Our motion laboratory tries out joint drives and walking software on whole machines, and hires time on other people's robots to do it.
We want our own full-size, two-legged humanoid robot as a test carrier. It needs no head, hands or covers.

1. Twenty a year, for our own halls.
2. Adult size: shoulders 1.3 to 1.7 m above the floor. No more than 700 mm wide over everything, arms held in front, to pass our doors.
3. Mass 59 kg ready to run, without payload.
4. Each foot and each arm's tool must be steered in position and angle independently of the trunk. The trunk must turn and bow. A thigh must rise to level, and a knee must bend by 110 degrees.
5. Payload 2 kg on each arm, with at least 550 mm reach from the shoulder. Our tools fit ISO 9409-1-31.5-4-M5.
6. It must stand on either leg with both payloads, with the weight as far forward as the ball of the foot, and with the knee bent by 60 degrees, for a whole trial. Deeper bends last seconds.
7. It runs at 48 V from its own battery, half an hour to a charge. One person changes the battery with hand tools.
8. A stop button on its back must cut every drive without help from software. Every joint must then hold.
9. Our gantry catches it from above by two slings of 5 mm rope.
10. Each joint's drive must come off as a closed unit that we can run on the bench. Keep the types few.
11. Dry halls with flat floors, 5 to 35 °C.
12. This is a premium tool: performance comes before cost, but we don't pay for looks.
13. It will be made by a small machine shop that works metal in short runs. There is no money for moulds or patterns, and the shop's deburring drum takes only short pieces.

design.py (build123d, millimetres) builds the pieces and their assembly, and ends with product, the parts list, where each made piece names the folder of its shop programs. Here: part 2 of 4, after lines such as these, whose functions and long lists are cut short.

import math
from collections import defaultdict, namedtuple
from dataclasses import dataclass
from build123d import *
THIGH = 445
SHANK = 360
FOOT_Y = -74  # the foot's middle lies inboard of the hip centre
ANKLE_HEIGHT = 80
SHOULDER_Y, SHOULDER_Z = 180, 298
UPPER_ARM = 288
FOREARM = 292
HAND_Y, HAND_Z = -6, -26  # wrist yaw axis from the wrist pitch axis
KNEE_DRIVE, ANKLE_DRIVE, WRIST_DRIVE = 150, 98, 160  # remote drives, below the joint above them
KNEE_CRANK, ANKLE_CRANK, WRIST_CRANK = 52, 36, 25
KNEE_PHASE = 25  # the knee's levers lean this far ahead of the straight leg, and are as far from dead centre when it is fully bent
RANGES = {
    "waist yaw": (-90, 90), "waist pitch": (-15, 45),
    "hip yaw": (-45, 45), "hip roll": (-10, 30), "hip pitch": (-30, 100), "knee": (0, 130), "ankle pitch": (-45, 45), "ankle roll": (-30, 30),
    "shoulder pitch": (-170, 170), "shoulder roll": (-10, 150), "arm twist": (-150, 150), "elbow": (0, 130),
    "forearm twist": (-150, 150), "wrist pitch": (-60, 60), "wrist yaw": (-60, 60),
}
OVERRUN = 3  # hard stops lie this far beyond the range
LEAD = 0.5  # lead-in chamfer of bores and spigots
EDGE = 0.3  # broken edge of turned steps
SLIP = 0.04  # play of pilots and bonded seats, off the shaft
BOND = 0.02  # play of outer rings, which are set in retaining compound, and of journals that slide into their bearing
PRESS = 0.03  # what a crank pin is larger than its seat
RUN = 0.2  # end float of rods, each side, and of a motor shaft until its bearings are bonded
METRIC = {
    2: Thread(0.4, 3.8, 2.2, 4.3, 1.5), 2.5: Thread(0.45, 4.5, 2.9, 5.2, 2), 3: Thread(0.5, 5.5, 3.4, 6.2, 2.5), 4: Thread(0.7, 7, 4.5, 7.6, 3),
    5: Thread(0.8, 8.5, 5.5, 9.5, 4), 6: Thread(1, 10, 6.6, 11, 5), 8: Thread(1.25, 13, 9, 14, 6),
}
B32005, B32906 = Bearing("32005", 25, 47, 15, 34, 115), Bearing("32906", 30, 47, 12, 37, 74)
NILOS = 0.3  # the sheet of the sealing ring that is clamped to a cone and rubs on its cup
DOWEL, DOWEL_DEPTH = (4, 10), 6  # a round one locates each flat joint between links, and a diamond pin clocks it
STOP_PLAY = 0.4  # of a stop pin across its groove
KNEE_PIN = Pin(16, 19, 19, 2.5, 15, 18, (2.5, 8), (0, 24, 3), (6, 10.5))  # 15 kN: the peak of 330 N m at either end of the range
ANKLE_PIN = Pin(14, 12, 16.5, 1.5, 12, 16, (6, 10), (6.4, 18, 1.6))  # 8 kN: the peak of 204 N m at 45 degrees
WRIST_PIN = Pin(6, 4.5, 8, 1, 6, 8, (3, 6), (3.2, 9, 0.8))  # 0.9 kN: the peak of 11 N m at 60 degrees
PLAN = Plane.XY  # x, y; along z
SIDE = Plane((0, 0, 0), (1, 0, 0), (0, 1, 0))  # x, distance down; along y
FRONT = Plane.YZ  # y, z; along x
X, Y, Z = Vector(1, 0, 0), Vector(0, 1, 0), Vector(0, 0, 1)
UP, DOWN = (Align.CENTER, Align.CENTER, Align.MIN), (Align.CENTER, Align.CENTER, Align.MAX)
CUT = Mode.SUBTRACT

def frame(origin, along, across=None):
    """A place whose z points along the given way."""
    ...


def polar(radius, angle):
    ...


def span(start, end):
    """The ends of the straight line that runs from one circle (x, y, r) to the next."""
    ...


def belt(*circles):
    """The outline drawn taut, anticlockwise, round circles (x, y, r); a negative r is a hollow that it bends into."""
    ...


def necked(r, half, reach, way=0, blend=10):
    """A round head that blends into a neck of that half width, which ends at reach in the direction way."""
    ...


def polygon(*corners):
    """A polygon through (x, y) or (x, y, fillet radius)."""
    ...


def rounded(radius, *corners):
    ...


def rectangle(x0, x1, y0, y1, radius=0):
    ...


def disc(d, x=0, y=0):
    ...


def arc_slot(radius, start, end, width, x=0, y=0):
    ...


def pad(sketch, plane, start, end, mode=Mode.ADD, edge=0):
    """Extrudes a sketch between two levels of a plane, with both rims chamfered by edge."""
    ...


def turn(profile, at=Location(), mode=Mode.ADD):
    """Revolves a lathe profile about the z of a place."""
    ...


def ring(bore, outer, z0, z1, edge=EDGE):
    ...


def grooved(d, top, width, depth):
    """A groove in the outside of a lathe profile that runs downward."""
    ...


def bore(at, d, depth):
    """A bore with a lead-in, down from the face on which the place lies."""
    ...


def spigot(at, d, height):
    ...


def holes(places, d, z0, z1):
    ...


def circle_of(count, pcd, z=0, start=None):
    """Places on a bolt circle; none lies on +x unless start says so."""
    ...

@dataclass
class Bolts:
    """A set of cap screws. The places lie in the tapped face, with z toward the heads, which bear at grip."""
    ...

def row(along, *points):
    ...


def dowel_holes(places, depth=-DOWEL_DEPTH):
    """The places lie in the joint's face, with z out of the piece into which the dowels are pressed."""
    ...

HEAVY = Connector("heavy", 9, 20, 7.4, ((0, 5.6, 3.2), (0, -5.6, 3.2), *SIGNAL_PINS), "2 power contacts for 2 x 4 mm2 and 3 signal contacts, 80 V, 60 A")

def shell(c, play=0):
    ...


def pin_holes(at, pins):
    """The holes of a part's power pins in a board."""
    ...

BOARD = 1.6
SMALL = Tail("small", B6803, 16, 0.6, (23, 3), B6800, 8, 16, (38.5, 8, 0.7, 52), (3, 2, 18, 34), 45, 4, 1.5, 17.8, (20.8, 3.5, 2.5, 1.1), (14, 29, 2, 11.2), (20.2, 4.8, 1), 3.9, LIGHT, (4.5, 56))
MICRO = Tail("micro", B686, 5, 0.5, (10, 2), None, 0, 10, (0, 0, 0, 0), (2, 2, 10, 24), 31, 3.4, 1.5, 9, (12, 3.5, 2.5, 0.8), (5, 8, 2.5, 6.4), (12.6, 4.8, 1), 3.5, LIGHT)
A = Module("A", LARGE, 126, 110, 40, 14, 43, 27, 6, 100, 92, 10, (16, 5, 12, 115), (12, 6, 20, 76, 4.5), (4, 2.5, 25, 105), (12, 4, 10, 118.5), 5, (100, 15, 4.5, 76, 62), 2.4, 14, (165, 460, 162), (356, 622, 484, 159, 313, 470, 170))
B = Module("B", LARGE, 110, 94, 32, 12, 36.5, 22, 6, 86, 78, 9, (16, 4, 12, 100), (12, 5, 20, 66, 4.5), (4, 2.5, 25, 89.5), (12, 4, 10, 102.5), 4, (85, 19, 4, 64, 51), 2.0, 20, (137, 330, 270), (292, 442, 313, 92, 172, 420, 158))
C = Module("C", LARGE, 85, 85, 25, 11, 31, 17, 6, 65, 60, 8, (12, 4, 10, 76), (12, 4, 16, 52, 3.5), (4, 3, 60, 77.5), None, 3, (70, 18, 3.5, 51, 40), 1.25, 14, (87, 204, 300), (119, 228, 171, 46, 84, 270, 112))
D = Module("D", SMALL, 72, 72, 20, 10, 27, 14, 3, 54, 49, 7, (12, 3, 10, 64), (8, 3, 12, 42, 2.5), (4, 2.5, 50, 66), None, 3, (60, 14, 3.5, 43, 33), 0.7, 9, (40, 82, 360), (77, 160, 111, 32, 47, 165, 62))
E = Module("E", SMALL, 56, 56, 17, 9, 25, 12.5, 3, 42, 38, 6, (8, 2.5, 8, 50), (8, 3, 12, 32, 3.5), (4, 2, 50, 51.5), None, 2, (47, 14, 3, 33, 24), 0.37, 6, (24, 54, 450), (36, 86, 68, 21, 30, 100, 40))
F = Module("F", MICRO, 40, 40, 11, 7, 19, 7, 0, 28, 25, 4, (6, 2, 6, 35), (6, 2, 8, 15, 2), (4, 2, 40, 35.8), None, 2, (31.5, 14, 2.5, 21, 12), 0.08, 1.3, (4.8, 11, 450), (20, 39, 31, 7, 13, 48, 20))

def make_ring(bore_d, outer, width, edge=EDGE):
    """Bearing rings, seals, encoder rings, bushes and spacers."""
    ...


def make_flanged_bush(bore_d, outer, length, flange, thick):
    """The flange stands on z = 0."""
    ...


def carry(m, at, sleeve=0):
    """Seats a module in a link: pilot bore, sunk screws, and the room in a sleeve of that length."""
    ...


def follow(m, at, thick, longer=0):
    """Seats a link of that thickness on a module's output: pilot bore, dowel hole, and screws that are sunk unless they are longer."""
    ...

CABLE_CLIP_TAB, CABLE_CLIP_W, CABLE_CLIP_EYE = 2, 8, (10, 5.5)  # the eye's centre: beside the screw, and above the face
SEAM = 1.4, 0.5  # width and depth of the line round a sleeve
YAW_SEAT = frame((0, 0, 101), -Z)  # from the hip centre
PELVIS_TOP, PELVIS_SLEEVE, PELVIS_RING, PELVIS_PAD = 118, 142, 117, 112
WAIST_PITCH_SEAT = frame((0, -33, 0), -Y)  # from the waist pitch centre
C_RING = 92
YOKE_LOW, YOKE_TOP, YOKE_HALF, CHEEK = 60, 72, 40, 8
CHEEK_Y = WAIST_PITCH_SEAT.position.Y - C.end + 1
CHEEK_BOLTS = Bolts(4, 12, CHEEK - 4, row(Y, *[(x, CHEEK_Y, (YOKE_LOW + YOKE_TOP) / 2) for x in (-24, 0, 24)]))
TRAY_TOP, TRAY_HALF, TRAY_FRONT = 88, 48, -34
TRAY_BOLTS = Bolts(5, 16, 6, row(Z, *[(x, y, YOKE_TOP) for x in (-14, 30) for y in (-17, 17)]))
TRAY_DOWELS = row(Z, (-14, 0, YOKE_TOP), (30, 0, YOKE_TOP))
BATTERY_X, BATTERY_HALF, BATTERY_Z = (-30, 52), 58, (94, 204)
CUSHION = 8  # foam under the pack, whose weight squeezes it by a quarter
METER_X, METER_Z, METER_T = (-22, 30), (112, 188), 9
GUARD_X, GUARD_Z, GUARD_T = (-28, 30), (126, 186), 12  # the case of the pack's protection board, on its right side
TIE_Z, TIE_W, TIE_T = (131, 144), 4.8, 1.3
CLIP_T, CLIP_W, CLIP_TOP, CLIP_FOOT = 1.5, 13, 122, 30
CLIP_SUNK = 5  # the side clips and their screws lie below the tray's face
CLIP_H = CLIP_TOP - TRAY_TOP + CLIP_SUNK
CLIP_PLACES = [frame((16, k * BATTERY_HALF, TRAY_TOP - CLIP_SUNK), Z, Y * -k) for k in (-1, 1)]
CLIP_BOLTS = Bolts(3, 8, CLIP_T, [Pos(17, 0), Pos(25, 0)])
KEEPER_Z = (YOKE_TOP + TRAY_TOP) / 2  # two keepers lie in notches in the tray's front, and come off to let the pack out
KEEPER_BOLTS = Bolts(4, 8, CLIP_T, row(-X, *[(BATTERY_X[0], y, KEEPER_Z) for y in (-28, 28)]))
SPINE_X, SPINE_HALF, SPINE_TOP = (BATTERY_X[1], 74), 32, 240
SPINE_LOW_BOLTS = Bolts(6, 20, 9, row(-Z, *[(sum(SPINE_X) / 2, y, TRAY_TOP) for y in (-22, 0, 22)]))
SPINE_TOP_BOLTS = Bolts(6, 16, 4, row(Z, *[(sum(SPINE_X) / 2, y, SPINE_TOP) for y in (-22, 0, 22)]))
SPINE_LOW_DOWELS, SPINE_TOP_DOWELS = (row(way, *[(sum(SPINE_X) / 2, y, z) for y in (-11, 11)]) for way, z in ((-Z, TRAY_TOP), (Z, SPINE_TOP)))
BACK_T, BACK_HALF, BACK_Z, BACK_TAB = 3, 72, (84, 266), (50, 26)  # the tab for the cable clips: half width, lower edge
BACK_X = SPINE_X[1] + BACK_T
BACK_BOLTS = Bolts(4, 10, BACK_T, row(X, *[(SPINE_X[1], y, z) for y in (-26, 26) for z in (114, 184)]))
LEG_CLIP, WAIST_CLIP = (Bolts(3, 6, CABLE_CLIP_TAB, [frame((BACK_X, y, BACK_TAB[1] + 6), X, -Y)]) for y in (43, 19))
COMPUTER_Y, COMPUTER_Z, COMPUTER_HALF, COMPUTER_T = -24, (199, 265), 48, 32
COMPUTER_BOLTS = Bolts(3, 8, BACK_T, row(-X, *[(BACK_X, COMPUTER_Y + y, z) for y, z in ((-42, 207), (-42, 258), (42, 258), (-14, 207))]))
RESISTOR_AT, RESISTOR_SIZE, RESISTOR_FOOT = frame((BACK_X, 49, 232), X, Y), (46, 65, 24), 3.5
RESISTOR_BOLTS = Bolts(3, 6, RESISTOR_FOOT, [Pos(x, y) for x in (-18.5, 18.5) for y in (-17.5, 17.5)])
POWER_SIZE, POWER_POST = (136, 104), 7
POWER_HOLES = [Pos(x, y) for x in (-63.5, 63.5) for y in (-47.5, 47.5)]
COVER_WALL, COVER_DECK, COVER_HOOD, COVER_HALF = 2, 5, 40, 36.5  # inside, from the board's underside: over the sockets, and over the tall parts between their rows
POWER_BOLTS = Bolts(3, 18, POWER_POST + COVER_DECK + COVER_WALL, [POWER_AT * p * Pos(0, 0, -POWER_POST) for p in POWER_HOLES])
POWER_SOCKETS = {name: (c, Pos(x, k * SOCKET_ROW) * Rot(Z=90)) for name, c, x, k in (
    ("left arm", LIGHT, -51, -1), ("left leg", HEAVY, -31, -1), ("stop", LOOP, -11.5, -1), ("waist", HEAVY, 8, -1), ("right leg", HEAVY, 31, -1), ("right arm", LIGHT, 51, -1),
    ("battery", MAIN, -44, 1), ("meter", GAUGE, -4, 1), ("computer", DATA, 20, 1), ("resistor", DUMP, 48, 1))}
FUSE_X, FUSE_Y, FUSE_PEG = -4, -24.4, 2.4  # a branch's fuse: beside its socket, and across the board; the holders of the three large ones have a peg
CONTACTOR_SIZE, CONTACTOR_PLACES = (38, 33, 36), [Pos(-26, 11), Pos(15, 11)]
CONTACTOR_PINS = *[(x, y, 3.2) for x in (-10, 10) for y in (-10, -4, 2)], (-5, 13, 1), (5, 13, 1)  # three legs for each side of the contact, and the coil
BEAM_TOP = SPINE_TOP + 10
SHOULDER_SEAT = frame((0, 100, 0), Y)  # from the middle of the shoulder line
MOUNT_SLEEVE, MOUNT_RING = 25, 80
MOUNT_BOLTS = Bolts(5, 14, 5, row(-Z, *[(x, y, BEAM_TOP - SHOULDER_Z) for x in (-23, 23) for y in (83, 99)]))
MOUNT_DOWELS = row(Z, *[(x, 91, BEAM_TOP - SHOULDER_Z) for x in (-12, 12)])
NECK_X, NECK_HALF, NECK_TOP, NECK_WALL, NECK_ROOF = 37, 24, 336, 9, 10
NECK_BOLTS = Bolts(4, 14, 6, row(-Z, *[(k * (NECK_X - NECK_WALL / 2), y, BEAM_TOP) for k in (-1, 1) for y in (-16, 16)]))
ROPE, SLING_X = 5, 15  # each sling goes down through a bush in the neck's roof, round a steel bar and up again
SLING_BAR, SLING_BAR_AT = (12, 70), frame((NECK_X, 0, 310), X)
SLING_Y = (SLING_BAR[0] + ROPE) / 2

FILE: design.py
SLING_HOLES = [Pos(x, y, NECK_TOP) for x in (-SLING_X, SLING_X) for y in (-SLING_Y, SLING_Y)]
CHEST_PLATE_T = 10
CHEST_PLATE_BOLTS = Bolts(4, 14, 6, row(-X, (-NECK_X, 0, 264), (-NECK_X, 0, 284)))


def notches(radius, width, angles, start, end, plane=SIDE):
    """Notches in the rim of an output plate, through which a key reaches the module's screws behind it."""
    for angle in angles:
        pad(Rot(Z=angle) * belt((radius, 0, width / 2), (radius + width, 0, width / 2)), plane, start, end, CUT)


def make_chest_yoke():
    inner = WAIST_PITCH_SEAT.position.Y - C.face
    outer = inner - 9
    with BuildPart() as yoke:
        pad(belt((0, 0, 38), (-YOKE_HALF, -YOKE_LOW, 0), (-YOKE_HALF, -YOKE_TOP, 0), (YOKE_HALF, -YOKE_TOP, 0), (YOKE_HALF, -YOKE_LOW, 0)), SIDE, outer, inner)
        pad(rectangle(inner, CHEEK_Y, YOKE_LOW, YOKE_TOP), FRONT, -YOKE_HALF, YOKE_HALF)
        follow(C, WAIST_PITCH_SEAT, inner - outer)
        CHEEK_BOLTS.tap()
        TRAY_BOLTS.tap(through=YOKE_TOP - YOKE_LOW)
        dowel_holes(TRAY_DOWELS)
        notches(35, 7, range(15, 180, 30), outer, inner)
    return yoke.part


def stub(at, m):
    """A hollow stub that steadies a strap in the tail of a module's output tube"""
    spigot(at, m.tail.bore - SLIP, m.tail.tail.width + 2)


def make_yoke_cheek():
    with BuildPart() as cheek:
        pad(belt((0, 0, 14), (-30, -YOKE_LOW, 4), (-30, -YOKE_TOP + 4, 4), (30, -YOKE_TOP + 4, 4), (30, -YOKE_LOW, 4)), SIDE, CHEEK_Y, CHEEK_Y + CHEEK)
        stub(frame((0, CHEEK_Y, 0), -Y), C)
        holes([frame((0, CHEEK_Y, 0), Y)], 11.5, -20, CHEEK)
        pad(rounded(4, (0, -18), (-19, -54), (19, -54)), SIDE, CHEEK_Y, CHEEK_Y + CHEEK, CUT)
        CHEEK_BOLTS.clear(CHEEK)
    return cheek.part


def make_battery_tray():
    with BuildPart() as tray:
        pad(polygon((TRAY_FRONT, -TRAY_HALF, 10), (45, -TRAY_HALF, 10), (SPINE_X[1], -SPINE_HALF, 4), (SPINE_X[1], SPINE_HALF, 4), (45, TRAY_HALF, 10), (TRAY_FRONT, TRAY_HALF, 10)),
            PLAN, YOKE_TOP, TRAY_TOP, edge=1)
        pad(rectangle(-5, 21, -22, 22, 6), PLAN, YOKE_TOP, TRAY_TOP - 4, CUT)
        TRAY_BOLTS.clear(TRAY_TOP - YOKE_TOP)
        SPINE_LOW_BOLTS.clear(TRAY_TOP - YOKE_TOP)
        dowel_holes(TRAY_DOWELS + SPINE_LOW_DOWELS, DOWEL_DEPTH)
        half = CLIP_W / 2 + 0.2
        for at in CLIP_PLACES:
            pad(rectangle(0, CLIP_FOOT + 3.5, -half, half, 3.5), Plane(at), 0, CLIP_SUNK, CUT)
            CLIP_BOLTS.at(at).tap()
        for at in KEEPER_BOLTS.places:
            pad(rectangle(-10, 10, -half, half), Plane(at), 0, 10, CUT)
        KEEPER_BOLTS.tap()
    return tray.part


def make_battery_clip():
    with BuildPart() as clip:
        pad(polygon((CLIP_FOOT, 0), (CLIP_FOOT, -CLIP_T), (0, -CLIP_T, CLIP_T), (0, -CLIP_H), (-CLIP_T, -CLIP_H), (-CLIP_T, 0, 2 * CLIP_T)), SIDE, -CLIP_W / 2, CLIP_W / 2)
        CLIP_BOLTS.clear()
    return clip.part


def make_battery_keeper():
    with BuildPart() as keeper:
        pad(rectangle(YOKE_TOP + 1 - KEEPER_Z, CLIP_TOP - KEEPER_Z, -CLIP_W / 2, CLIP_W / 2, 2), PLAN, 0, CLIP_T)
        holes([Location()], METRIC[KEEPER_BOLTS.d].clear, 0, CLIP_T)
    return keeper.part


def battery_pad_outline():
    return rectangle(BATTERY_X[0] + 4, BATTERY_X[1] - 4, 3 - TRAY_HALF, TRAY_HALF - 3, 5)


def make_battery_pad():
    with BuildPart() as cushion:
        pad(battery_pad_outline(), PLAN, TRAY_TOP, TRAY_TOP + CUSHION)
    return cushion.part


def make_battery():
    with BuildPart() as pack:
        pad(rectangle(*BATTERY_X, -BATTERY_HALF, BATTERY_HALF, 8), PLAN, *BATTERY_Z)
        rims = pack.edges().group_by(Axis.Z)
        fillet(rims[0] + rims[-1], 5)
    return pack.part


def make_battery_guard():
    with BuildPart() as case:
        pad(rectangle(*GUARD_X, -GUARD_Z[1], -GUARD_Z[0], 2), SIDE, BATTERY_HALF, BATTERY_HALF + GUARD_T)
    return case.part


def meter_window():
    return rectangle(METER_X[0] + 10, METER_X[1] - 10, -METER_Z[1] + 12, -METER_Z[0] - 36, 1)


def make_meter_frame():
    with BuildPart() as meter:
        pad(rectangle(*METER_X, -METER_Z[1], -METER_Z[0], 6), SIDE, -BATTERY_HALF - METER_T, -BATTERY_HALF)
        pad(meter_window(), SIDE, -BATTERY_HALF - METER_T, -BATTERY_HALF - METER_T + 3, CUT)
        pad(rectangle(8, 24, -TRAY_TOP - CLIP_H - 1, -TRAY_TOP), SIDE, -BATTERY_HALF - 2, -BATTERY_HALF, CUT)  # clears the clip
    return meter.part


def make_meter_display():
    with BuildPart() as display:
        pad(meter_window(), SIDE, -BATTERY_HALF - METER_T + 1, -BATTERY_HALF - METER_T + 3)
    return display.part


def make_battery_tie():
    """Drawn round battery, meter and spine."""
    side, back = BATTERY_HALF - 8, SPINE_X[1] - 2
    corners = [(BATTERY_X[0] + 8, -side, 8), (METER_X[0], -BATTERY_HALF - METER_T, 0), (METER_X[1], -BATTERY_HALF - METER_T, 0), (BATTERY_X[1] - 8, -side, 8),
               (back, -SPINE_HALF, 0), (back, SPINE_HALF, 0), (BATTERY_X[1] - 8, side, 8),
               *[(x, BATTERY_HALF + GUARD_T, 0) for x in reversed(GUARD_X)], (BATTERY_X[0] + 8, side, 8)]
    with BuildPart() as tie:
        pad(belt(*[(x, y, r + TIE_T) for x, y, r in corners]), PLAN, -TIE_W / 2, TIE_W / 2)
        pad(belt(*corners), PLAN, -TIE_W / 2, TIE_W / 2, CUT)
        pad(rectangle(-24, -16, BATTERY_HALF + GUARD_T + TIE_T, BATTERY_HALF + GUARD_T + 6), PLAN, -4, 4)
    return tie.part


def make_spine():
    with BuildPart() as spine:
        pad(rectangle(-SPINE_HALF, SPINE_HALF, TRAY_TOP, SPINE_TOP), FRONT, *SPINE_X)
        pad(rectangle(-20, 20, TRAY_TOP + 22, SPINE_TOP - 22, 8), FRONT, SPINE_X[0], SPINE_X[1] - 5, CUT)
        for z in TIE_Z:
            pad(rectangle(-SPINE_HALF, SPINE_HALF, z - 3.5, z + 3.5), FRONT, SPINE_X[1] - 2, SPINE_X[1], CUT)
        for bolts in (SPINE_LOW_BOLTS, SPINE_TOP_BOLTS, BACK_BOLTS):
            bolts.tap()
        dowel_holes(SPINE_LOW_DOWELS + SPINE_TOP_DOWELS)
    return spine.part


def make_back_plate():
    (low, high), (tab, edge) = BACK_Z, BACK_TAB
    half = [(tab, edge, 5), (tab, low, 8), (BACK_HALF, low, 5), (BACK_HALF, high, 5)]
    with BuildPart() as plate:
        pad(polygon(*half, *[(-y, z, r) for y, z, r in reversed(half)]), FRONT, SPINE_X[1], BACK_X)
        pad(rectangle(10 - tab, tab - 10, edge + 13, low, 7), FRONT, SPINE_X[1], BACK_X, CUT)
        BACK_BOLTS.clear()
        COMPUTER_BOLTS.clear()
        for bolts in (POWER_BOLTS, RESISTOR_BOLTS.at(RESISTOR_AT), LEG_CLIP, LEG_CLIP.mirrored(), WAIST_CLIP, WAIST_CLIP.mirrored()):
            bolts.tap(through=BACK_T)
    return plate.part


def make_computer():
    with BuildPart() as case:
        pad(rectangle(COMPUTER_Y - COMPUTER_HALF, COMPUTER_Y + COMPUTER_HALF, *COMPUTER_Z, 4), FRONT, BACK_X, BACK_X + COMPUTER_T)
        with Locations([(BACK_X + COMPUTER_T, COMPUTER_Y + 8 * k, sum(COMPUTER_Z) / 2) for k in range(-5, 2)]):  # fins
            Box(12, 4, 80, mode=CUT)
        holes(COMPUTER_BOLTS.places, COMPUTER_BOLTS.d, 0, -COMPUTER_BOLTS.depth)
    return case.part


def make_brake_resistor():
    w, l, h = RESISTOR_SIZE
    with BuildPart() as resistor:
        pad(rectangle(-w / 2, w / 2, -l / 2, l / 2, 2), PLAN, 0, RESISTOR_FOOT)
        pad(rectangle(-13.5, 13.5, -l / 2, l / 2), PLAN, 0, h)
        with Locations([(5 * k, 0, h) for k in range(-2, 3)]):  # fins
            Box(2.5, l, 5, mode=CUT)
        RESISTOR_BOLTS.clear()
    return resistor.part


def power_outline(beyond=0, half=None):
    w, h = POWER_SIZE[0] / 2 + beyond, half or POWER_SIZE[1] / 2 + beyond
    return rectangle(-w, w, -h, h, 3 + beyond)


def make_power_board():
    with BuildPart() as board:
        pad(power_outline(), PLAN, 0, BOARD)
        holes(POWER_HOLES, 3.2, 0, BOARD)
        for c, at in POWER_SOCKETS.values():
            pin_holes(at, c.pins)
            if c is HEAVY:
                holes([Pos(at.position.X + FUSE_X, FUSE_Y)], FUSE_PEG, 0, BOARD)
        for at in CONTACTOR_PLACES:
            pin_holes(at, CONTACTOR_PINS)
    return board.part


def make_contactor():
    w, l, h = CONTACTOR_SIZE
    with BuildPart() as contactor:
        pad(rectangle(-w / 2, w / 2, -l / 2, l / 2, 1.5), PLAN, 0, h)
    return contactor.part


def make_power_cover():
    """It shuts the board in down to the back plate; only the sockets look out"""
    room, wall, rim = 1, COVER_WALL, LEAD - POWER_POST
    with BuildPart() as cover:
        pad(power_outline(room + wall), PLAN, rim, COVER_DECK + wall)
        pad(power_outline(room + wall, COVER_HALF + wall), PLAN, COVER_DECK, COVER_HOOD + wall)
        fillet(cover.edges().group_by(Axis.Z)[-1], wall)
        pad(power_outline(room), PLAN, rim, COVER_DECK, CUT)
        pad(power_outline(room, COVER_HALF), PLAN, COVER_DECK, COVER_HOOD, CUT)
        with Locations([at * Pos(0, 0, BOARD) for at in POWER_HOLES]):
            Cylinder(3.5, COVER_DECK - BOARD, align=UP)
        holes(POWER_HOLES, METRIC[POWER_BOLTS.d].clear, 0, COVER_DECK + wall)
        for c, at in POWER_SOCKETS.values():
            pad(at * shell(c, 0.6), PLAN, COVER_DECK, COVER_DECK + wall, CUT)
        for y in range(-24, 25, 8):  # vents
            pad(rectangle(y - 1.25, y + 1.25, 18, 34, 1), FRONT, -POWER_SIZE[0], POWER_SIZE[0], CUT)
    return cover.part


def make_shoulder_plate():
    wing = SHOULDER_SEAT.position.Y + D.plate
    half = [(-NECK_X - 2, wing, 8), (NECK_X - 3, wing, 8), (NECK_X - 3, 56, 12), (SPINE_X[1], SPINE_HALF, 6)]
    with BuildPart() as plate:
        pad(polygon(*half, *[(x, -y, r) for x, y, r in reversed(half)]), PLAN, SPINE_TOP, BEAM_TOP)
        SPINE_TOP_BOLTS.clear(BEAM_TOP - SPINE_TOP)
        NECK_BOLTS.clear(BEAM_TOP - SPINE_TOP)
        for angle in (0, 180):
            MOUNT_BOLTS.at(Pos(0, 0, SHOULDER_Z) * Rot(Z=angle)).clear(BEAM_TOP - SPINE_TOP)
            dowel_holes([Pos(0, 0, SHOULDER_Z) * Rot(Z=angle) * at for at in MOUNT_DOWELS])
        dowel_holes(SPINE_TOP_DOWELS, BEAM_TOP - SPINE_TOP)
        holes([Location()], 30, SPINE_TOP, BEAM_TOP)  # cable way
    return plate.part


def make_shoulder_mount():
    seat, foot = SHOULDER_SEAT.position.Y, SHOULDER_Z - BEAM_TOP
    with BuildPart() as mount:
        pad(belt((0, 0, MOUNT_RING / 2), (31, foot, 0), (-31, foot, 0)), SIDE, seat - MOUNT_SLEEVE, seat + D.plate)
        carry(D, SHOULDER_SEAT, MOUNT_SLEEVE)
        MOUNT_BOLTS.tap()
        dowel_holes(MOUNT_DOWELS, DOWEL_DEPTH)
    return mount.part


def make_neck_block():
    inner, ceiling = NECK_X - NECK_WALL, NECK_TOP - NECK_ROOF
    with BuildPart() as block:
        pad(polygon((-NECK_X, -BEAM_TOP), (-NECK_X, -NECK_TOP, 5), (NECK_X, -NECK_TOP, 5), (NECK_X, -BEAM_TOP),
                    (inner, -BEAM_TOP), (inner, -ceiling, 9), (-inner, -ceiling, 9), (-inner, -BEAM_TOP)), SIDE, -NECK_HALF, NECK_HALF, edge=1)
        bore(Pos(0, 0, NECK_TOP), 20, NECK_TOP - ceiling)  # pilot for a head
        for at in SLING_HOLES:
            bore(at, SMALL.bore, NECK_ROOF)
        bore(SLING_BAR_AT, *SLING_BAR)
        NECK_BOLTS.tap()
        CHEST_PLATE_BOLTS.tap(through=NECK_WALL)
    return block.part


def make_chest_plate():
    with BuildPart() as plate:
        pad(rectangle(-NECK_HALF - 2, NECK_HALF + 2, BEAM_TOP + 1, 297, 4), FRONT, -NECK_X - CHEST_PLATE_T, -NECK_X, edge=1)
        CHEST_PLATE_BOLTS.clear(CHEST_PLATE_T)
    return plate.part


# ---------------------------------------------------------------- arm
SHOULDER_ROLL_SEAT = frame((-26, 0, 0), -X, Z)  # from the shoulder centre
SHOULDER_HUB, D_RING = 25.5, 78
EAR_T, STRAP_T = 7, 6
SLEEVE_D, SLEEVE_L, SLEEVE_SPIGOT, SLEEVE_WAY, SLEEVE_SEAM = 67, 74, 1.2, 44, -7
SLEEVE_HOLES = [Pos(*polar(31, a), -SLEEVE_L) * Rot(X=180) for a in (35, 145, 215, 325)]  # from the module's seat
YOKE_BOLTS, SADDLE_BOLTS = Bolts(3, 45, 39, SLEEVE_HOLES), Bolts(3, 25, 19, SLEEVE_HOLES)
YOKE_WINDOW = 1, 20, 12  # from x, to x, and the sill above the foot
ARM_TWIST_SEAT = frame((0, 0, -158), -Z)
ARM_FOOT = ARM_TWIST_SEAT.position.Z + SLEEVE_L
STRAP_X = SHOULDER_ROLL_SEAT.position.X - D.end + 1
STRAP_BOLTS = Bolts(4, 12, STRAP_T, row(X, *[(STRAP_X, 0, ARM_FOOT + z) for z in (22, 33)]))
TUBE_D, TUBE_BORE, TUBE_FLAT, TUBE_END = 54, 40, 25, 36  # TUBE_END: above the elbow
ELBOW_SEAT = frame((0, 23, 0), Y, Z)  # from the elbow centre
ELBOW_PAD = 55, 104
ELBOW_STRAP_BOLTS = Bolts(4, 12, 7, row(Y, *[(x, TUBE_FLAT, z) for x in (-5.5, 5.5) for z in (66, 94)]))
ELBOW_DOWELS = row(Y, (0, TUBE_FLAT, 60), (0, TUBE_FLAT, 99))  # 1.4 kN each at the elbow's peak
TUBE_DOWELS = [Rot(Z=angle) * at for angle in (0, 180) for at in ELBOW_DOWELS]
TUBE_HOLE, TUBE_HOLES = (4.2, 8), [Rot(Z=45 * k) * frame((TUBE_D / 2, 0, 111), X) for k in range(8)]
FOREARM_TWIST_SEAT = frame((0, 0, -119), -Z, Y)
E_RING, F_RING = 62, 44
FOREARM_Y, FOREARM_FOOT = (18, 27), 7.5
WRIST_DRIVE_SEAT = frame((0, FOREARM_Y[1] - F.plate, 0), Y, -X)  # from the drive's centre
WRIST_YAW_SEAT = frame((-24, 0, 0), -X, Z)  # from the wrist yaw axis
WRIST_SQUARE, WRIST_LEVER_T = (9, 2), 6
WRIST_JOURNAL, WRIST_SEAT = 12, 14
TOOL_D, TOOL_T, TOOL_CIRCLE, TOOL_RECESS, TOOL_COLLAR = 40, 9, 31.5, 20, (47, 3)
# The wrist modules have one encoder. They find their zero against these stops, which also catch an unpowered wrist
WRIST_STOP_PIN, WRIST_STOP, TOOL_STOP = 3, 12.5, 22.5  # diameter; radii in pitch and in yaw
WRIST_WASHER = 4.3, 12, 1


def stop_swing(joint, radius):
    """The angle from the middle of a stop groove to the centre of either end."""
    return RANGES[joint][1] + OVERRUN - math.degrees(STOP_PLAY / 2 / radius)


def stop_groove(joint, radius, pin, middle, x=0, y=0):
    """The groove for the stop pin of a joint that swings as far each way; its middle lies at that angle."""
    swing = stop_swing(joint, radius)
    return arc_slot(radius, middle - swing, middle + swing, pin + STOP_PLAY, x, y)


def make_shoulder_bracket():
    inner, rear = SHOULDER_SEAT.position.Y + D.face - SHOULDER_Y, SHOULDER_ROLL_SEAT.position.X
    front, outer, half = rear - D.plate, inner + SHOULDER_HUB, 26
    with BuildPart() as bracket:
        pad(belt((0, 0, half), (front, half, 0), (front, -half, 0)), SIDE, inner, outer)
        pad(necked(D_RING / 2, half, -outer, 180), FRONT, front, rear)
        follow(D, Pos(0, -SHOULDER_Y) * SHOULDER_SEAT, SHOULDER_HUB, SHOULDER_HUB - D.output[4])
        carry(D, SHOULDER_ROLL_SEAT)
    return bracket.part


def sleeve_foot(seat, bolts):
    """What closes an arm sleeve: its spigot, the cable way and the screws."""
    top = seat * Pos(0, 0, -SLEEVE_L)
    spigot(top, E.d + 0.5 - SLIP, SLEEVE_SPIGOT)
    holes([top], SLEEVE_WAY, SLEEVE_SPIGOT, -bolts.grip)
    bolts.at(frame(seat.position, -Z)).clear()


def make_arm_yoke():
    rear, r = SHOULDER_ROLL_SEAT.position.X - D.face, SLEEVE_D / 2 + 0.5
    front, half, top, lug = rear - EAR_T, 22, ARM_FOOT + YOKE_BOLTS.grip, 9
    x0, x1, sill = YOKE_WINDOW
    with BuildPart() as yoke:
        pad(necked(r, half, -rear, 180) + rectangle(front, 0, -half, half), PLAN, ARM_FOOT, top)
        pad(belt((0, 0, r), (r + 7, -lug - 9, -9), (STRAP_X, -lug, 0), (STRAP_X, lug, 0), (r + 7, lug + 9, -9)), PLAN, ARM_FOOT + 16, top)
        pad(necked(30, half, -top, -90, 40), FRONT, front, rear)
        follow(D, SHOULDER_ROLL_SEAT, EAR_T)
        bore(frame((front, 0, 0), -X), 31, 2)
        notches(D.mount[3] / 2 - 1, 6.5, range(15, 180, 30), front, rear, FRONT)
        sleeve_foot(ARM_TWIST_SEAT, YOKE_BOLTS)
        pad(rectangle(x0, x1, -r - 1, r + 1), PLAN, ARM_FOOT + sill, top, CUT)
        STRAP_BOLTS.tap()
    return yoke.part


def make_arm_strap():
    with BuildPart() as strap:
        pad(belt((0, 0, 10), (-5, ARM_FOOT + 20, 4), (5, ARM_FOOT + 20, 4)), FRONT, STRAP_X, STRAP_X + STRAP_T)
        stub(frame((STRAP_X, 0, 0), -X), D)
        holes([frame((STRAP_X, 0, 0), X)], 4.5, -20, STRAP_T)
        STRAP_BOLTS.clear()
    return strap.part


def arm_sleeve_profile(seam=True):
    return [(E.pilot, E.plate), (SLEEVE_D, E.plate, 1), *grooved(SLEEVE_D, SLEEVE_SEAM, *SEAM) * seam, (SLEEVE_D, -SLEEVE_L, EDGE),
            (E.d + 0.5, -SLEEVE_L, EDGE), (E.d + 0.5, 0), (E.pilot, 0, LEAD)]


def make_arm_sleeve():
    with BuildPart() as sleeve:
        turn(arm_sleeve_profile())
        E.mount_bolts().clear(E.plate)
        YOKE_BOLTS.tap()
    return sleeve.part


def arm_tube_profile():
    top = UPPER_ARM + ARM_TWIST_SEAT.position.Z - E.face
    return [(SMALL.spigot, top, LEAD), (TUBE_D, top, 1), (TUBE_D, TUBE_END), (TUBE_BORE, TUBE_END), (TUBE_BORE, top - E.output[4]), (SMALL.spigot, top - E.output[4])]


def make_arm_tube():
    """From the elbow centre. Both sides have a flat, so that it serves either arm."""
    bent = 180 - RANGES["elbow"][1]
    clear = lambda x: (SLEEVE_D / 2 + 1.5 - x * math.cos(math.radians(bent))) / math.sin(math.radians(bent))
    with BuildPart() as tube:
        turn(arm_tube_profile())
        seat = Pos(0, 0, UPPER_ARM) * ARM_TWIST_SEAT
        E.output_bolts().at(seat).clear()
        holes([seat * E.dowel_at()], E.dowel, E.face, E.face + E.output[4])
        pad(polygon((-TUBE_D, -clear(-TUBE_D)), (TUBE_D, -clear(TUBE_D)), (-TUBE_D, 0)), SIDE, -TUBE_D, TUBE_D, CUT)  # room for the bent forearm
        for angle in (0, 180):
            pad(Rot(Z=angle) * rectangle(-TUBE_D, TUBE_D, TUBE_FLAT, TUBE_D), PLAN, 0, ELBOW_PAD[1], CUT)
            ELBOW_STRAP_BOLTS.at(Rot(Z=angle)).tap(through=TUBE_FLAT - 15)
        dowel_holes(TUBE_DOWELS)
        holes(TUBE_HOLES, TUBE_HOLE[0], 0, -TUBE_HOLE[1])
    return tube.part


def make_elbow_strap():
    inner, half = ELBOW_SEAT.position.Y + E.face, 11
    low, high = ELBOW_PAD
    with BuildPart() as strap:
        pad(belt((0, 0, 28), (-half - 20, -42, -20), (-half + 4, -high + 4, 4), (half - 4, -high + 4, 4), (half + 20, -42, -20)), SIDE, inner, inner + EAR_T)
        pad(polygon((-half, -low), (-half, -high, 4), (half, -high, 4), (half, -low)), SIDE, TUBE_FLAT, inner)
        follow(E, ELBOW_SEAT, EAR_T)
        ELBOW_STRAP_BOLTS.clear(inner + EAR_T - TUBE_FLAT)
        dowel_holes(ELBOW_DOWELS, DOWEL_DEPTH)
        notches(25, 4.5, range(-30, 211, 30), inner, inner + EAR_T)
    return strap.part


def make_elbow_bracket():
    inner, low = ELBOW_SEAT.position.Y, FOREARM_TWIST_SEAT.position.Z + SLEEVE_L
    outer, top = inner + E.plate, low + SADDLE_BOLTS.grip
    with BuildPart() as bracket:
        pad(disc(SLEEVE_D + 1) & rectangle(-SLEEVE_D, SLEEVE_D, -SLEEVE_D, inner), PLAN, low, top)
        pad(necked(E_RING / 2, 18, -low, 90), SIDE, inner, outer)
        sleeve_foot(FOREARM_TWIST_SEAT, SADDLE_BOLTS)
        pad(disc(E.d + 1), SIDE, -SLEEVE_D, inner, CUT)  # saddle
        pad(rectangle(-14, 14, 0, -low - 4, 6.5), SIDE, -SLEEVE_D, 0, CUT)  # a finger's way to the plug
        carry(E, ELBOW_SEAT)
    return bracket.part


def make_forearm():
    top, foot, (inner, outer), half = -FOREARM_TWIST_SEAT.position.Z + E.face, FOREARM_FOOT, FOREARM_Y, 24
    with BuildPart() as forearm:
        pad(belt((0, 0, half), (half, outer, 0), (-half, outer, 0)), PLAN, -top - foot, -top)
        pad(belt((-half, top, 0), (half, top, 0), (0, WRIST_DRIVE, half), (0, FOREARM, 16)), SIDE, inner, outer)
        follow(E, FOREARM_TWIST_SEAT, foot, foot - E.output[4])
        carry(F, Pos(0, 0, -WRIST_DRIVE) * WRIST_DRIVE_SEAT, outer - inner - F.plate)
        pad(rounded(4, (-18, WRIST_DRIVE + 25), (18, WRIST_DRIVE + 25), (13, FOREARM - 16), (-13, FOREARM - 16)), SIDE, inner + 3, outer, CUT)
        bore(frame((0, outer, -FOREARM), Y), WRIST_SEAT, outer - inner)
        pad(stop_groove("wrist pitch", WRIST_STOP, WRIST_STOP_PIN, 180, 0, FOREARM), SIDE, outer - 3.5, outer, CUT)
        pad(stop_groove("wrist pitch", WRIST_STOP, WRIST_STOP_PIN, 0, 0, FOREARM), SIDE, outer - 3.5, outer, CUT)  # for the left arm
    return forearm.part


def wrist_square(play=0):
    half = (WRIST_SQUARE[0] - play) / 2
    return rectangle(-half, half, -half, half, WRIST_SQUARE[1])


def trunnion(y0, y1, d, drive, screw, blend=0):
    """A journal, the outline that drives the lever, which is bonded on it, a blend between the two, and threads for the end screws."""
    end = screw.places[0].position.Y
    with BuildPart(mode=Mode.PRIVATE) as stem:
        pad(disc(2 * d), SIDE, y0, y1)
        pad(drive(SLIP), SIDE, y0, end, edge=LEAD)
        if blend:
            fillet(stem.faces().filter_by_position(Axis.Y, y1 - 0.01, y1 + 0.01)[0].inner_wires().edges(), blend)
        pad(disc(d), SIDE, y0 + LEAD, end, Mode.INTERSECT)
        pad(disc(d), SIDE, y0, y1)
    add(stem.part)
    screw.tap()


def make_wrist_bush():
    """Its flange leaves the wrist 0.05 of end float."""
    return make_flanged_bush(WRIST_JOURNAL, WRIST_SEAT, 4, 20, 0.95)


WRIST_BOLT = Bolts(4, 10, 1 + LEAD, row(Y, (0, FOREARM_Y[1] + WRIST_LEVER_T + LEAD, 0)))


def make_wrist_bracket_right():
    rear, outer, half = WRIST_YAW_SEAT.position.X, FOREARM_Y[0] - 1, 10
    front, inner = rear - F.plate, outer - 8
    with BuildPart() as bracket:
        pad(belt((0, 0, half), (front, half, 0), (front, -half, 0)), SIDE, inner, outer)
        pad(belt((HAND_Y, HAND_Z, F_RING / 2), (outer, -half, 0), (outer, half, 0), (inner, half, 0)), FRONT, front, rear)
        carry(F, Pos(0, HAND_Y, HAND_Z) * WRIST_YAW_SEAT)
        trunnion(outer, FOREARM_Y[1] + 1, WRIST_JOURNAL - SLIP, wrist_square, WRIST_BOLT)
        holes([Pos(0, HAND_Y, HAND_Z) * WRIST_YAW_SEAT * Pos(TOOL_STOP, 0)], WRIST_STOP_PIN, 0, F.plate)
    return bracket.part


def make_wrist_bracket_left():
    return mirror(make_wrist_bracket_right(), Plane.XZ)


def tool_flange_profile():
    top, floor, (collar, thick) = F.face + TOOL_T, F.face + F.output[4], TOOL_COLLAR
    return [(MICRO.spigot, F.face, LEAD), (collar, F.face, EDGE), (collar, F.face + thick, EDGE), (TOOL_D, F.face + thick), (TOOL_D, top, LEAD),
            (TOOL_RECESS, top, LEAD), (TOOL_RECESS, floor), (MICRO.spigot, floor)]

def make_tool_flange():
    """ISO 9409-1-31.5-4-M5: rim 40 h8, recess 20 H7 with 5 free above the screw heads, four M5 and the pin hole 5 H7."""
    top = F.face + TOOL_T
    with BuildPart() as flange:
        turn(tool_flange_profile())
        pad(stop_groove("wrist yaw", TOOL_STOP, WRIST_STOP_PIN, 0), PLAN, F.face, top, CUT)
        F.output_bolts().clear()
        holes([F.dowel_at()], F.dowel, F.face, top)
        holes(circle_of(4, TOOL_CIRCLE), 5, F.face, top)
        holes([Pos(TOOL_CIRCLE / 2, 0, top)], 5, 0, -6)
    return flange.part


# ---------------------------------------------------------------- cranks, levers and rods: z is their axis, and the pin lies on -x
def pin_seat(at, pin, thick):
    """The bore for a crank pin, down from the face next to the rod, and the room for its head."""
    holes([at], pin.d, 0, -pin.held)
    holes([at], pin.head + 0.5, -pin.held, -thick)


def pin_screw(pin):
    return Bolts(*pin.screw, pin.washer[2], circle_of(*pin.circle, pin.long + 2 * RUN))


def pin_profile(pin, stock=0):
    """Stock: what is left on the diameter for grinding."""
    seat, d, back, end = pin.d + PRESS + stock, pin.d - BOND + stock, -pin.held - pin.high, pin.long + 2 * RUN
    return [(0, back), (pin.head, back, EDGE), (pin.head, -pin.held), (seat, -pin.held), (seat, -LEAD), (d, 0), (d, end, EDGE), (0, end)]


def make_crank_pin(pin):
    with BuildPart() as part:
        turn(pin_profile(pin))
        pin_screw(pin).tap()
    return part.part


def pin_cap_profile():
    _, outer, thick = KNEE_PIN.washer
    return [(0, 0), (outer, 0, EDGE), (outer, thick, LEAD), (0, thick)]


def make_knee_pin_cap():
    with BuildPart() as cap:
        turn(pin_cap_profile())
        holes(circle_of(*KNEE_PIN.circle), METRIC[KNEE_PIN.screw[0]].clear, 0, KNEE_PIN.washer[2])
    return cap.part


def make_rod_bush(pin):
    return make_ring(pin.d, pin.seat, pin.long)


def crank(m, radius, thick, pin, boss, height):
    pad(belt((0, 0, m.pilot / 2 - 1), (-radius, 0, boss / 2)), PLAN, m.face, m.face + thick)
    follow(m, Location(), height)
    pin_seat(Pos(-radius, 0, m.face + height), pin, height)


def lever(drive, radius, thick, pin, hub, boss, stop, stop_pin):
    pad(belt((0, 0, hub / 2), (-radius, 0, boss / 2), (0, 0, hub / 2), (stop, 0, stop_pin / 2 + 3.5)), PLAN, 0, thick)
    holes([Pos(stop, 0)], stop_pin, 0, thick)
    pad(drive(), PLAN, -1, thick, CUT)
    pin_seat(Pos(-radius, 0, thick), pin, thick)


def rod_eyes(length, pin):
    for x in (0, length):
        bore(Pos(x, 0, pin.long), pin.seat, pin.long)


def make_wrist_crank():
    with BuildPart() as part:
        crank(F, WRIST_CRANK, WRIST_LEVER_T, WRIST_PIN, 13, WRIST_LEVER_T)
    return part.part


def make_wrist_lever():
    with BuildPart() as part:
        lever(wrist_square, WRIST_CRANK, WRIST_LEVER_T, WRIST_PIN, 22, 13, WRIST_STOP, WRIST_STOP_PIN)
    return part.part


def make_wrist_rod():
    length, eye, half = FOREARM - WRIST_DRIVE, 7, 4.5
    with BuildPart() as rod:
        pad(belt((0, 0, eye), (14, -half - 8, -8), (length - 14, -half - 8, -8), (length, 0, eye), (length - 14, half + 8, -8), (14, half + 8, -8)), PLAN, 0, WRIST_PIN.long)
        rod_eyes(length, WRIST_PIN)
    return rod.part


# ---------------------------------------------------------------- leg
HIP_ROLL_SEAT = frame((91, 0, 0), -X, Y)  # from the hip centre
HIP_PITCH_SEAT = frame((0, -34, 0), -Y)
YAW_PLATE, ROLL_BACK, ROLL_SIDE = 14, 12, 11  # hip pitch bends the yaw plate with 66 MPa at rated torque and 171 at peak
YAW_RELIEF, YAW_RELIEF_X = 3, -6  # under the yaw plate's nose, for the hip ring when the thigh is fully raised and drawn inward
THIGH_Y, THIGH_TOP, THIGH_X, THIGH_WEB = (-8, 24), 84, (-64, 38), 4
HIP_FOOT = 12
HIP_FOOT_BOLTS = Bolts(5, 20, HIP_FOOT, row(Z, *[(x, y, -THIGH_TOP) for x in (-55, -37, 30) for y in (3, 17)]))
HIP_DOWELS = row(Z, (-46, 10, -THIGH_TOP), (21, 10, -THIGH_TOP))
HIP_DOWEL = 4, 8  # diameter; depth in the thigh
KNEE_DRIVE_SEAT = frame((0, THIGH_Y[0] + B.plate, 0), -Y)  # from the drive's centre
KNEE_HUB, KNEE_BOSS_D, KNEE_BOSS = 70, 58, (THIGH_Y[0], 30)  # at the drive's peak the inner bearing takes 32 kN, and the shaft 330 MPa
# Two pins in the shank run into notches in the thigh's edges, one at each end of the range, with 7.9 kN at the drive's peak
KNEE_STOP, KNEE_STOP_PIN, KNEE_STOP_DEPTH, KNEE_STOP_ANGLES = 42, 10, 19, (-138, 63)
SHANK_Y = -32, -10
KNEE_DISC_T, KNEE_CRANK_T = 12, KNEE_DRIVE_SEAT.position.Y - B.face - SHANK_Y[0]
JACK_THREAD, JACK_HOLES = 3, circle_of(2, 60, start=90)  # two screws in these press the knee crank off its pilot
ANKLE_DRIVE_SEAT = frame((0, SHANK_Y[1] - C.plate, 0), Y, -X)
ANKLE_HUB, ANKLE_STOP, ANKLE_STOP_PIN, ANKLE_LEVER_T = 68, 31, 8, 14
# The lever's spline, 25 at its solid root: count; centre and radius of a lobe and of a hollow; the blend into the journal. Torque and the overhung rod stress the root
# and its blend with 76 MPa on the ball of the foot, and 220 at the drive's peak, when the flanks bear 70 MPa and the outer bearing 15 kN
ANKLE_LOBES, ANKLE_BLEND = (8, (12.2, 2.6), (15.6, 3.1)), 2
ANKLE_LEVER_HUB, ANKLE_CHEEK = 44, 20  # diameter; half the height of the block's face under the trunnion
PIVOT_RIB = 8  # between the cups at the ankle; the spacer between two cones is turned to leave no play
ANKLE_BOSS = SHANK_Y[1] - 2 * B32906.width - PIVOT_RIB, SHANK_Y[1]
ANKLE_Y = [y - FOOT_Y for y in ANKLE_BOSS]  # its faces, from the ankle centre
ANKLE_STEP = ANKLE_Y[1] + NILOS / 2  # where the journal ends and the spline begins
ANKLE_ROLL_SEAT = frame((-20, 0, 0), -X, Z)
# Each pivot's shaft ends short of its end washer or plate, which so clamps cones, spacer and link. The knee's screw is set to 25 N m, 20 kN, against 11.4 kN that
# the rollers thrust at peak; its quenched and tempered washer would dish at 70 kN. The ankle's six are set to 1.5 N m, 15 kN in all, against 4 kN.
WASHER_D, WASHER_T, KNEE_HEAD, KNEE_HOLLOW = 31, 7, 3, (12, 38)
KNEE_BOLT = Bolts(8, 20, WASHER_T + LEAD, row(Y, (0, KNEE_BOSS[1] + NILOS - LEAD, 0)))
END_PLATE, END_PLATE_CIRCLE = (6, 34), (6, 18)  # bore and diameter; count and circle of its screws
ANKLE_BOLTS = Bolts(3, 14, WASHER_T + LEAD, circle_of(*END_PLATE_CIRCLE)).at(frame((0, ANKLE_Y[1] + ANKLE_LEVER_T + LEAD, 0), Y))
PAD_T, SOLE_T, FOOT_T, FOOT_BASE = 4, 3, 8, 8
FOOT_TOP = PAD_T + SOLE_T + FOOT_T - ANKLE_HEIGHT
FOOT_BOLTS = Bolts(5, 10, 3, row(Z, *[(x, y, FOOT_TOP) for x in (-46, -14) for y in (-19, 19)]))
FOOT_DOWELS = row(Z, (-46, 0, FOOT_TOP), (-14, 0, FOOT_TOP))
FOOT_NECK = 16  # half the width of the front upright, the heel's being 4 less; both clear the shank's hub at full roll
# The heel rides on the ankle block in a bush, so that the pitch moment reaches the roll module's bearing as a force, not as a tilt
HEEL_X, HEEL_BUSH = 36, (60, 65, 10)
HEEL_PLAY = 0.2  # off the journal: the acetal bush shrinks toward it in the cold
HEEL_BOLTS = Bolts(5, 14, FOOT_BASE - 1, row(Z, *[(57, y, FOOT_TOP) for y in (-18, 18)]))
TOE, BALL, ARCH, HEEL = (-136, 3, 38), (-108, 3, 45), (-40, 1, 37), (51, 0, 34)  # circles of the foot's outline


def make_yaw_bracket():
    top, rear = YAW_SEAT.position.Z - B.face, HIP_ROLL_SEAT.position.X
    low, front, back, half, neck = top - YAW_PLATE, rear - B.plate, rear + 7, 43, 60
    with BuildPart() as bracket:
        pad(belt((0, 0, half), (55, -half, 0), (55, half, 0)), PLAN, low, top)
        pad(polygon((55, -top), (back, -top, 26), (back, -neck), (front, -neck), (front, -low, 12), (55, -low)), SIDE, -half, half)
        pad(necked(PELVIS_RING / 2 - 1, half, neck, 90, 20), FRONT, front, back)
        pad(rectangle(-2 * half, YAW_RELIEF_X, -low - YAW_RELIEF, 0, 12), SIDE, -half, half, CUT)
        follow(B, YAW_SEAT, YAW_PLATE)
        carry(B, HIP_ROLL_SEAT, back - rear)
    return bracket.part


def make_roll_bracket():
    back, outer = HIP_ROLL_SEAT.position.X - B.face, HIP_PITCH_SEAT.position.Y - A.face
    front, inner, half = back - ROLL_BACK, outer - ROLL_SIDE, 36
    with BuildPart() as bracket:
        pad(necked(47, half, 50, blend=20), SIDE, inner, outer)
        pad(polygon((50, inner), (back, inner, 14), (back, 0), (front, 0), (front, outer, 6.5), (50, outer)), PLAN, -half, half)
        pad(necked(B.pilot / 2 - 2, half, 30, 180, 20), FRONT, front, back)
        follow(B, HIP_ROLL_SEAT, ROLL_BACK)
        follow(A, HIP_PITCH_SEAT, ROLL_SIDE)
    return bracket.part


def make_hip_ring_right():
    seat, rim, (front, rear) = HIP_PITCH_SEAT.position.Y, -4, THIGH_X
    tongue = lambda r: belt((0, 0, r), (rear + 12, THIGH_TOP - 16, -12), (rear, THIGH_TOP, 0), (front, THIGH_TOP, 0), (front, THIGH_TOP - HIP_FOOT, 0))
    with BuildPart() as hip:
        pad(tongue(64.5), SIDE, seat - A.plate, seat)
        pad(tongue(67.5), SIDE, seat, rim)
        pad(rectangle(front, rear, THIGH_TOP - HIP_FOOT, THIGH_TOP), SIDE, rim, THIGH_Y[1])
        carry(A, HIP_PITCH_SEAT, rim - seat)
        pad(rounded(4.5, (-61, 38), (-32, 68), (-60, 68)), SIDE, rim - 16, rim, CUT)
        HIP_FOOT_BOLTS.clear()
        holes(HIP_DOWELS, HIP_DOWEL[0], 0, HIP_FOOT)
    return hip.part


def make_hip_ring_left():
    return mirror(make_hip_ring_right(), Plane.XZ)


def pivot_bore(b, down, y0, y1):
    """Seats for a pair of taper roller bearings, back to back on a rib."""
    bore(frame((0, y1, -down), Y), b.outer + BOND, b.width)
    bore(frame((0, y0, -down), -Y), b.outer + BOND, b.width)
    pad(disc(b.outer - 6, 0, down), SIDE, y0, y1, CUT)


def clip_on_edge(circles, run, y):
    """The screw of a cable clip, so far along the straight edge between two circles of an outline."""
    start, end = span(*circles)
    along = (end - start).normalized()
    at = start + along * run
    return Bolts(3, 6, CABLE_CLIP_TAB, [frame((at.X, y, -at.Y), Vector(along.Y, 0, along.X), -Y)])


THIGH_BACK = (0, KNEE_DRIVE, 60), (162, 353, -150)
THIGH_CLIP = clip_on_edge(THIGH_BACK, 115, sum(THIGH_Y) / 2)
SHANK_CLIP = Bolts(3, 6, CABLE_CLIP_TAB, [frame((14, SHANK_Y[0], -246), -Y)])
THIGH_POCKETS = [
    [(-53, 190), (-28, 208), (0, 213), (21, 210), (-13, 310), (-49, 243)],
    [(-47, 256), (-15, 317), (-36, 378), (-43, 325)],
]
THIGH_OUTER_POCKETS = [[(27, 208), (45, 195), (16, 296), (4, 342), (-12, 409), (-27, 417), (-35, 391)], [(7, 348), (8, 378), (17, 413), (-8, 408)]]
THIGH_INNER_POCKETS = [[(27, 208), (45, 195), (16, 296), (4, 342), (-7, 388), (-35, 391)]]  # it ends short of the knee's stops
TIE_HOLE, THIGH_TIE = (7, 12), frame((-54, 16.5, -285), -X)  # for a cable tie, through the front flange


def thigh_outline():
    front, rear = THIGH_X
    return belt((front, THIGH_TOP, 0), (rear, THIGH_TOP, 0), *THIGH_BACK, (0, THIGH, KNEE_HUB / 2), (446, 285, 500))


def make_thigh_right():
    inner, outer = THIGH_Y
    (low, high), (straight, bent) = RANGES["knee"], KNEE_STOP_ANGLES
    with BuildPart() as thigh:
        pad(thigh_outline(), SIDE, inner, outer, edge=1)
        spigot(frame((0, outer, -THIGH), Y), KNEE_BOSS_D, KNEE_BOSS[1] - outer)
        carry(B, Pos(0, 0, -KNEE_DRIVE) * KNEE_DRIVE_SEAT, outer - KNEE_DRIVE_SEAT.position.Y)
        depth = (outer - inner - THIGH_WEB) / 2
        for corners in THIGH_POCKETS + THIGH_OUTER_POCKETS:
            pad(rounded(4, *corners), SIDE, outer - depth, outer, CUT)
        for corners in THIGH_POCKETS + THIGH_INNER_POCKETS:
            pad(rounded(4, *corners), SIDE, inner, inner + depth, CUT)
        pivot_bore(B32005, THIGH, *KNEE_BOSS)
        for start in (straight - low + OVERRUN - 60, bent - high - OVERRUN):
            pad(arc_slot(KNEE_STOP, start, start + 60, KNEE_STOP_PIN + STOP_PLAY, 0, THIGH), SIDE, inner, inner + 10, CUT)
        holes([THIGH_TIE], TIE_HOLE[0], 1, -TIE_HOLE[1])
        HIP_FOOT_BOLTS.tap()
        THIGH_CLIP.tap()
        holes(HIP_DOWELS, HIP_DOWEL[0], 0, -HIP_DOWEL[1])
    return thigh.part


def make_thigh_left():
    return mirror(make_thigh_right(), Plane.XZ)


SHANK_WINDOWS = [
    [(-21, 149), (22, 149), (-18, 200)], [(24, 156), (20, 238), (-15, 206)], [(-18, 213), (11, 246), (-16, 279)], [(18, 254), (16, 320), (-13, 285)], [(-16, 292), (12, 324), (-17, 324)],
]
KNEE_PIN_AT = polar(KNEE_CRANK, -90 - KNEE_PHASE)  # x, distance down
KNEE_STOPS = [frame((x, SHANK_Y[1], -down), Y) for x, down in (polar(KNEE_STOP, angle) for angle in KNEE_STOP_ANGLES)]


def ankle_stop_groove():
    """Its upper end runs straight out through the shin's front, and leaves a blunt corner"""
    ahead, above = polar(ANKLE_STOP, stop_swing("ankle pitch", ANKLE_STOP))
    mouth = rectangle(-ANKLE_HUB, -ahead, SHANK - above - (ANKLE_STOP_PIN + STOP_PLAY) / 2, SHANK) - disc(2 * ANKLE_STOP, 0, SHANK)
    return stop_groove("ankle pitch", ANKLE_STOP, ANKLE_STOP_PIN, 180, 0, SHANK) + mouth


def make_shank_right():
    (inner, outer), drum = SHANK_Y, (0, ANKLE_DRIVE, C_RING / 2 + 1)
    with BuildPart() as shank:
        pad(belt((*KNEE_PIN_AT, 16), (0, 0, 32), (60, 44, -28), drum, (69, 157, -40), (122, 295, -100), (0, SHANK, ANKLE_HUB / 2),
                 (-121, 295, -100), (-66, 159, -40), drum, (-60, 44, -28), (*polar(KNEE_STOP, KNEE_STOP_ANGLES[0]), 9)), SIDE, inner, outer)
        pad(disc(KNEE_BOSS_D, 0, SHANK), SIDE, ANKLE_BOSS[0], inner)
        pad(disc(B32005.split - 1), SIDE, outer, THIGH_Y[0] - NILOS)  # clamps the sealing ring to the cone
        bore(frame((0, inner + KNEE_HEAD, 0), -Y), B32005.bore, THIGH_Y[0] - inner)
        pad(disc(WASHER_D + 1), SIDE, inner, inner + KNEE_HEAD, CUT)
        carry(C, Pos(0, 0, -ANKLE_DRIVE) * ANKLE_DRIVE_SEAT, ANKLE_DRIVE_SEAT.position.Y - inner)
        pad(rectangle(-25, 8, 23, 50, 6), SIDE, inner, outer - 5, CUT)
        for corners in SHANK_WINDOWS:
            pad(rounded(3.5, *corners), SIDE, inner, outer, CUT)
        pivot_bore(B32906, SHANK, *ANKLE_BOSS)
        pin_seat(frame((KNEE_PIN_AT[0], inner, -KNEE_PIN_AT[1]), -Y), KNEE_PIN, outer - inner)
        holes(KNEE_STOPS, KNEE_STOP_PIN, 0, inner - outer)
        pad(ankle_stop_groove(), SIDE, outer - 8, outer, CUT)  # 6.6 kN at the drive's peak
        SHANK_CLIP.tap()
    return shank.part


def make_shank_left():
    return mirror(make_shank_right(), Plane.XZ)


def knee_shaft_profile():
    low, high, d = SHANK_Y[0], KNEE_BOLT.places[0].position.Y, B32005.bore - BOND
    return [(0, low), (WASHER_D, low, LEAD), (WASHER_D, low + KNEE_HEAD), (d, low + KNEE_HEAD), (d, high, LEAD), (0, high)]


def make_knee_shaft():
    with BuildPart() as shaft:
        turn(knee_shaft_profile())
        KNEE_BOLT.at(Rot(X=90)).tap()
        holes([Pos(0, 0, SHANK_Y[0])], KNEE_HOLLOW[0], 0, KNEE_HOLLOW[1])
    return shaft.part


def spacer_profile(b, boss):
    return ring(b.bore + RUN, b.bore + 6, 0, boss[1] - boss[0] - 2 * b.width)


def make_spacer(b, boss):
    with BuildPart() as spacer:
        turn(spacer_profile(b, boss))
    return spacer.part


def make_pivot_seal(b):
    return make_ring(b.bore, b.outer - 1, NILOS)


def end_washer_profile():
    return ring(METRIC[8].clear, WASHER_D, 0, WASHER_T)


def make_end_washer():
    with BuildPart() as washer:
        turn(end_washer_profile())
    return washer.part


def end_plate_profile():
    return ring(*END_PLATE, 0, WASHER_T)


def make_ankle_end_plate():
    with BuildPart() as plate:
        turn(end_plate_profile())
        holes(circle_of(*END_PLATE_CIRCLE), METRIC[ANKLE_BOLTS.d].clear, 0, WASHER_T)
    return plate.part


def make_knee_crank():
    with BuildPart() as part:
        pad(belt((0, 0, 20), (-KNEE_CRANK, 0, 16)), PLAN, B.face, B.face + KNEE_CRANK_T)  # the arm that stands out to the rod
        crank(B, KNEE_CRANK, KNEE_DISC_T, KNEE_PIN, 32, KNEE_CRANK_T)
        holes(JACK_HOLES, JACK_THREAD, B.face, B.face + KNEE_DISC_T)
    return part.part


def make_knee_rod():
    length, eye, half, hoop, pitch, first = THIGH - KNEE_DRIVE, 15, 7.5, 18, 42, 66
    hoops = [first + k * pitch for k in range(4)]
    edge = [(24, -half - 8, -8)]
    for x in hoops:
        edge += [(x - pitch / 2, -half - 5, -5), (x, 0, hoop)]
    edge += [(hoops[-1] + pitch / 2, -half - 5, -5), (length - 24, -half - 8, -8)]
    with BuildPart() as rod:
        pad(belt((0, 0, eye), *edge, (length, 0, eye), *[(x, -y, r) for x, y, r in reversed(edge)]), PLAN, 0, KNEE_PIN.long)
        holes([Pos(x, 0) for x in hoops], 22, 0, KNEE_PIN.long)
        holes([Pos(hoops[-1] + 28 + 13 * k, 0) for k in range(5)], 6.5, 0, KNEE_PIN.long)
        rod_eyes(length, KNEE_PIN)
    return rod.part


def make_ankle_crank():
    with BuildPart() as part:
        crank(C, ANKLE_CRANK, ANKLE_LEVER_T, ANKLE_PIN, 26, ANKLE_LEVER_T)
    return part.part


def ankle_spline(play=0):
    count, (tip, lobe), (root, hollow) = ANKLE_LOBES
    return belt(*[circle for k in range(count) for circle in ((*polar(tip, 360 * k / count), lobe - play / 2), (*polar(root, 360 * (k + 0.5) / count), -hollow - play / 2))])
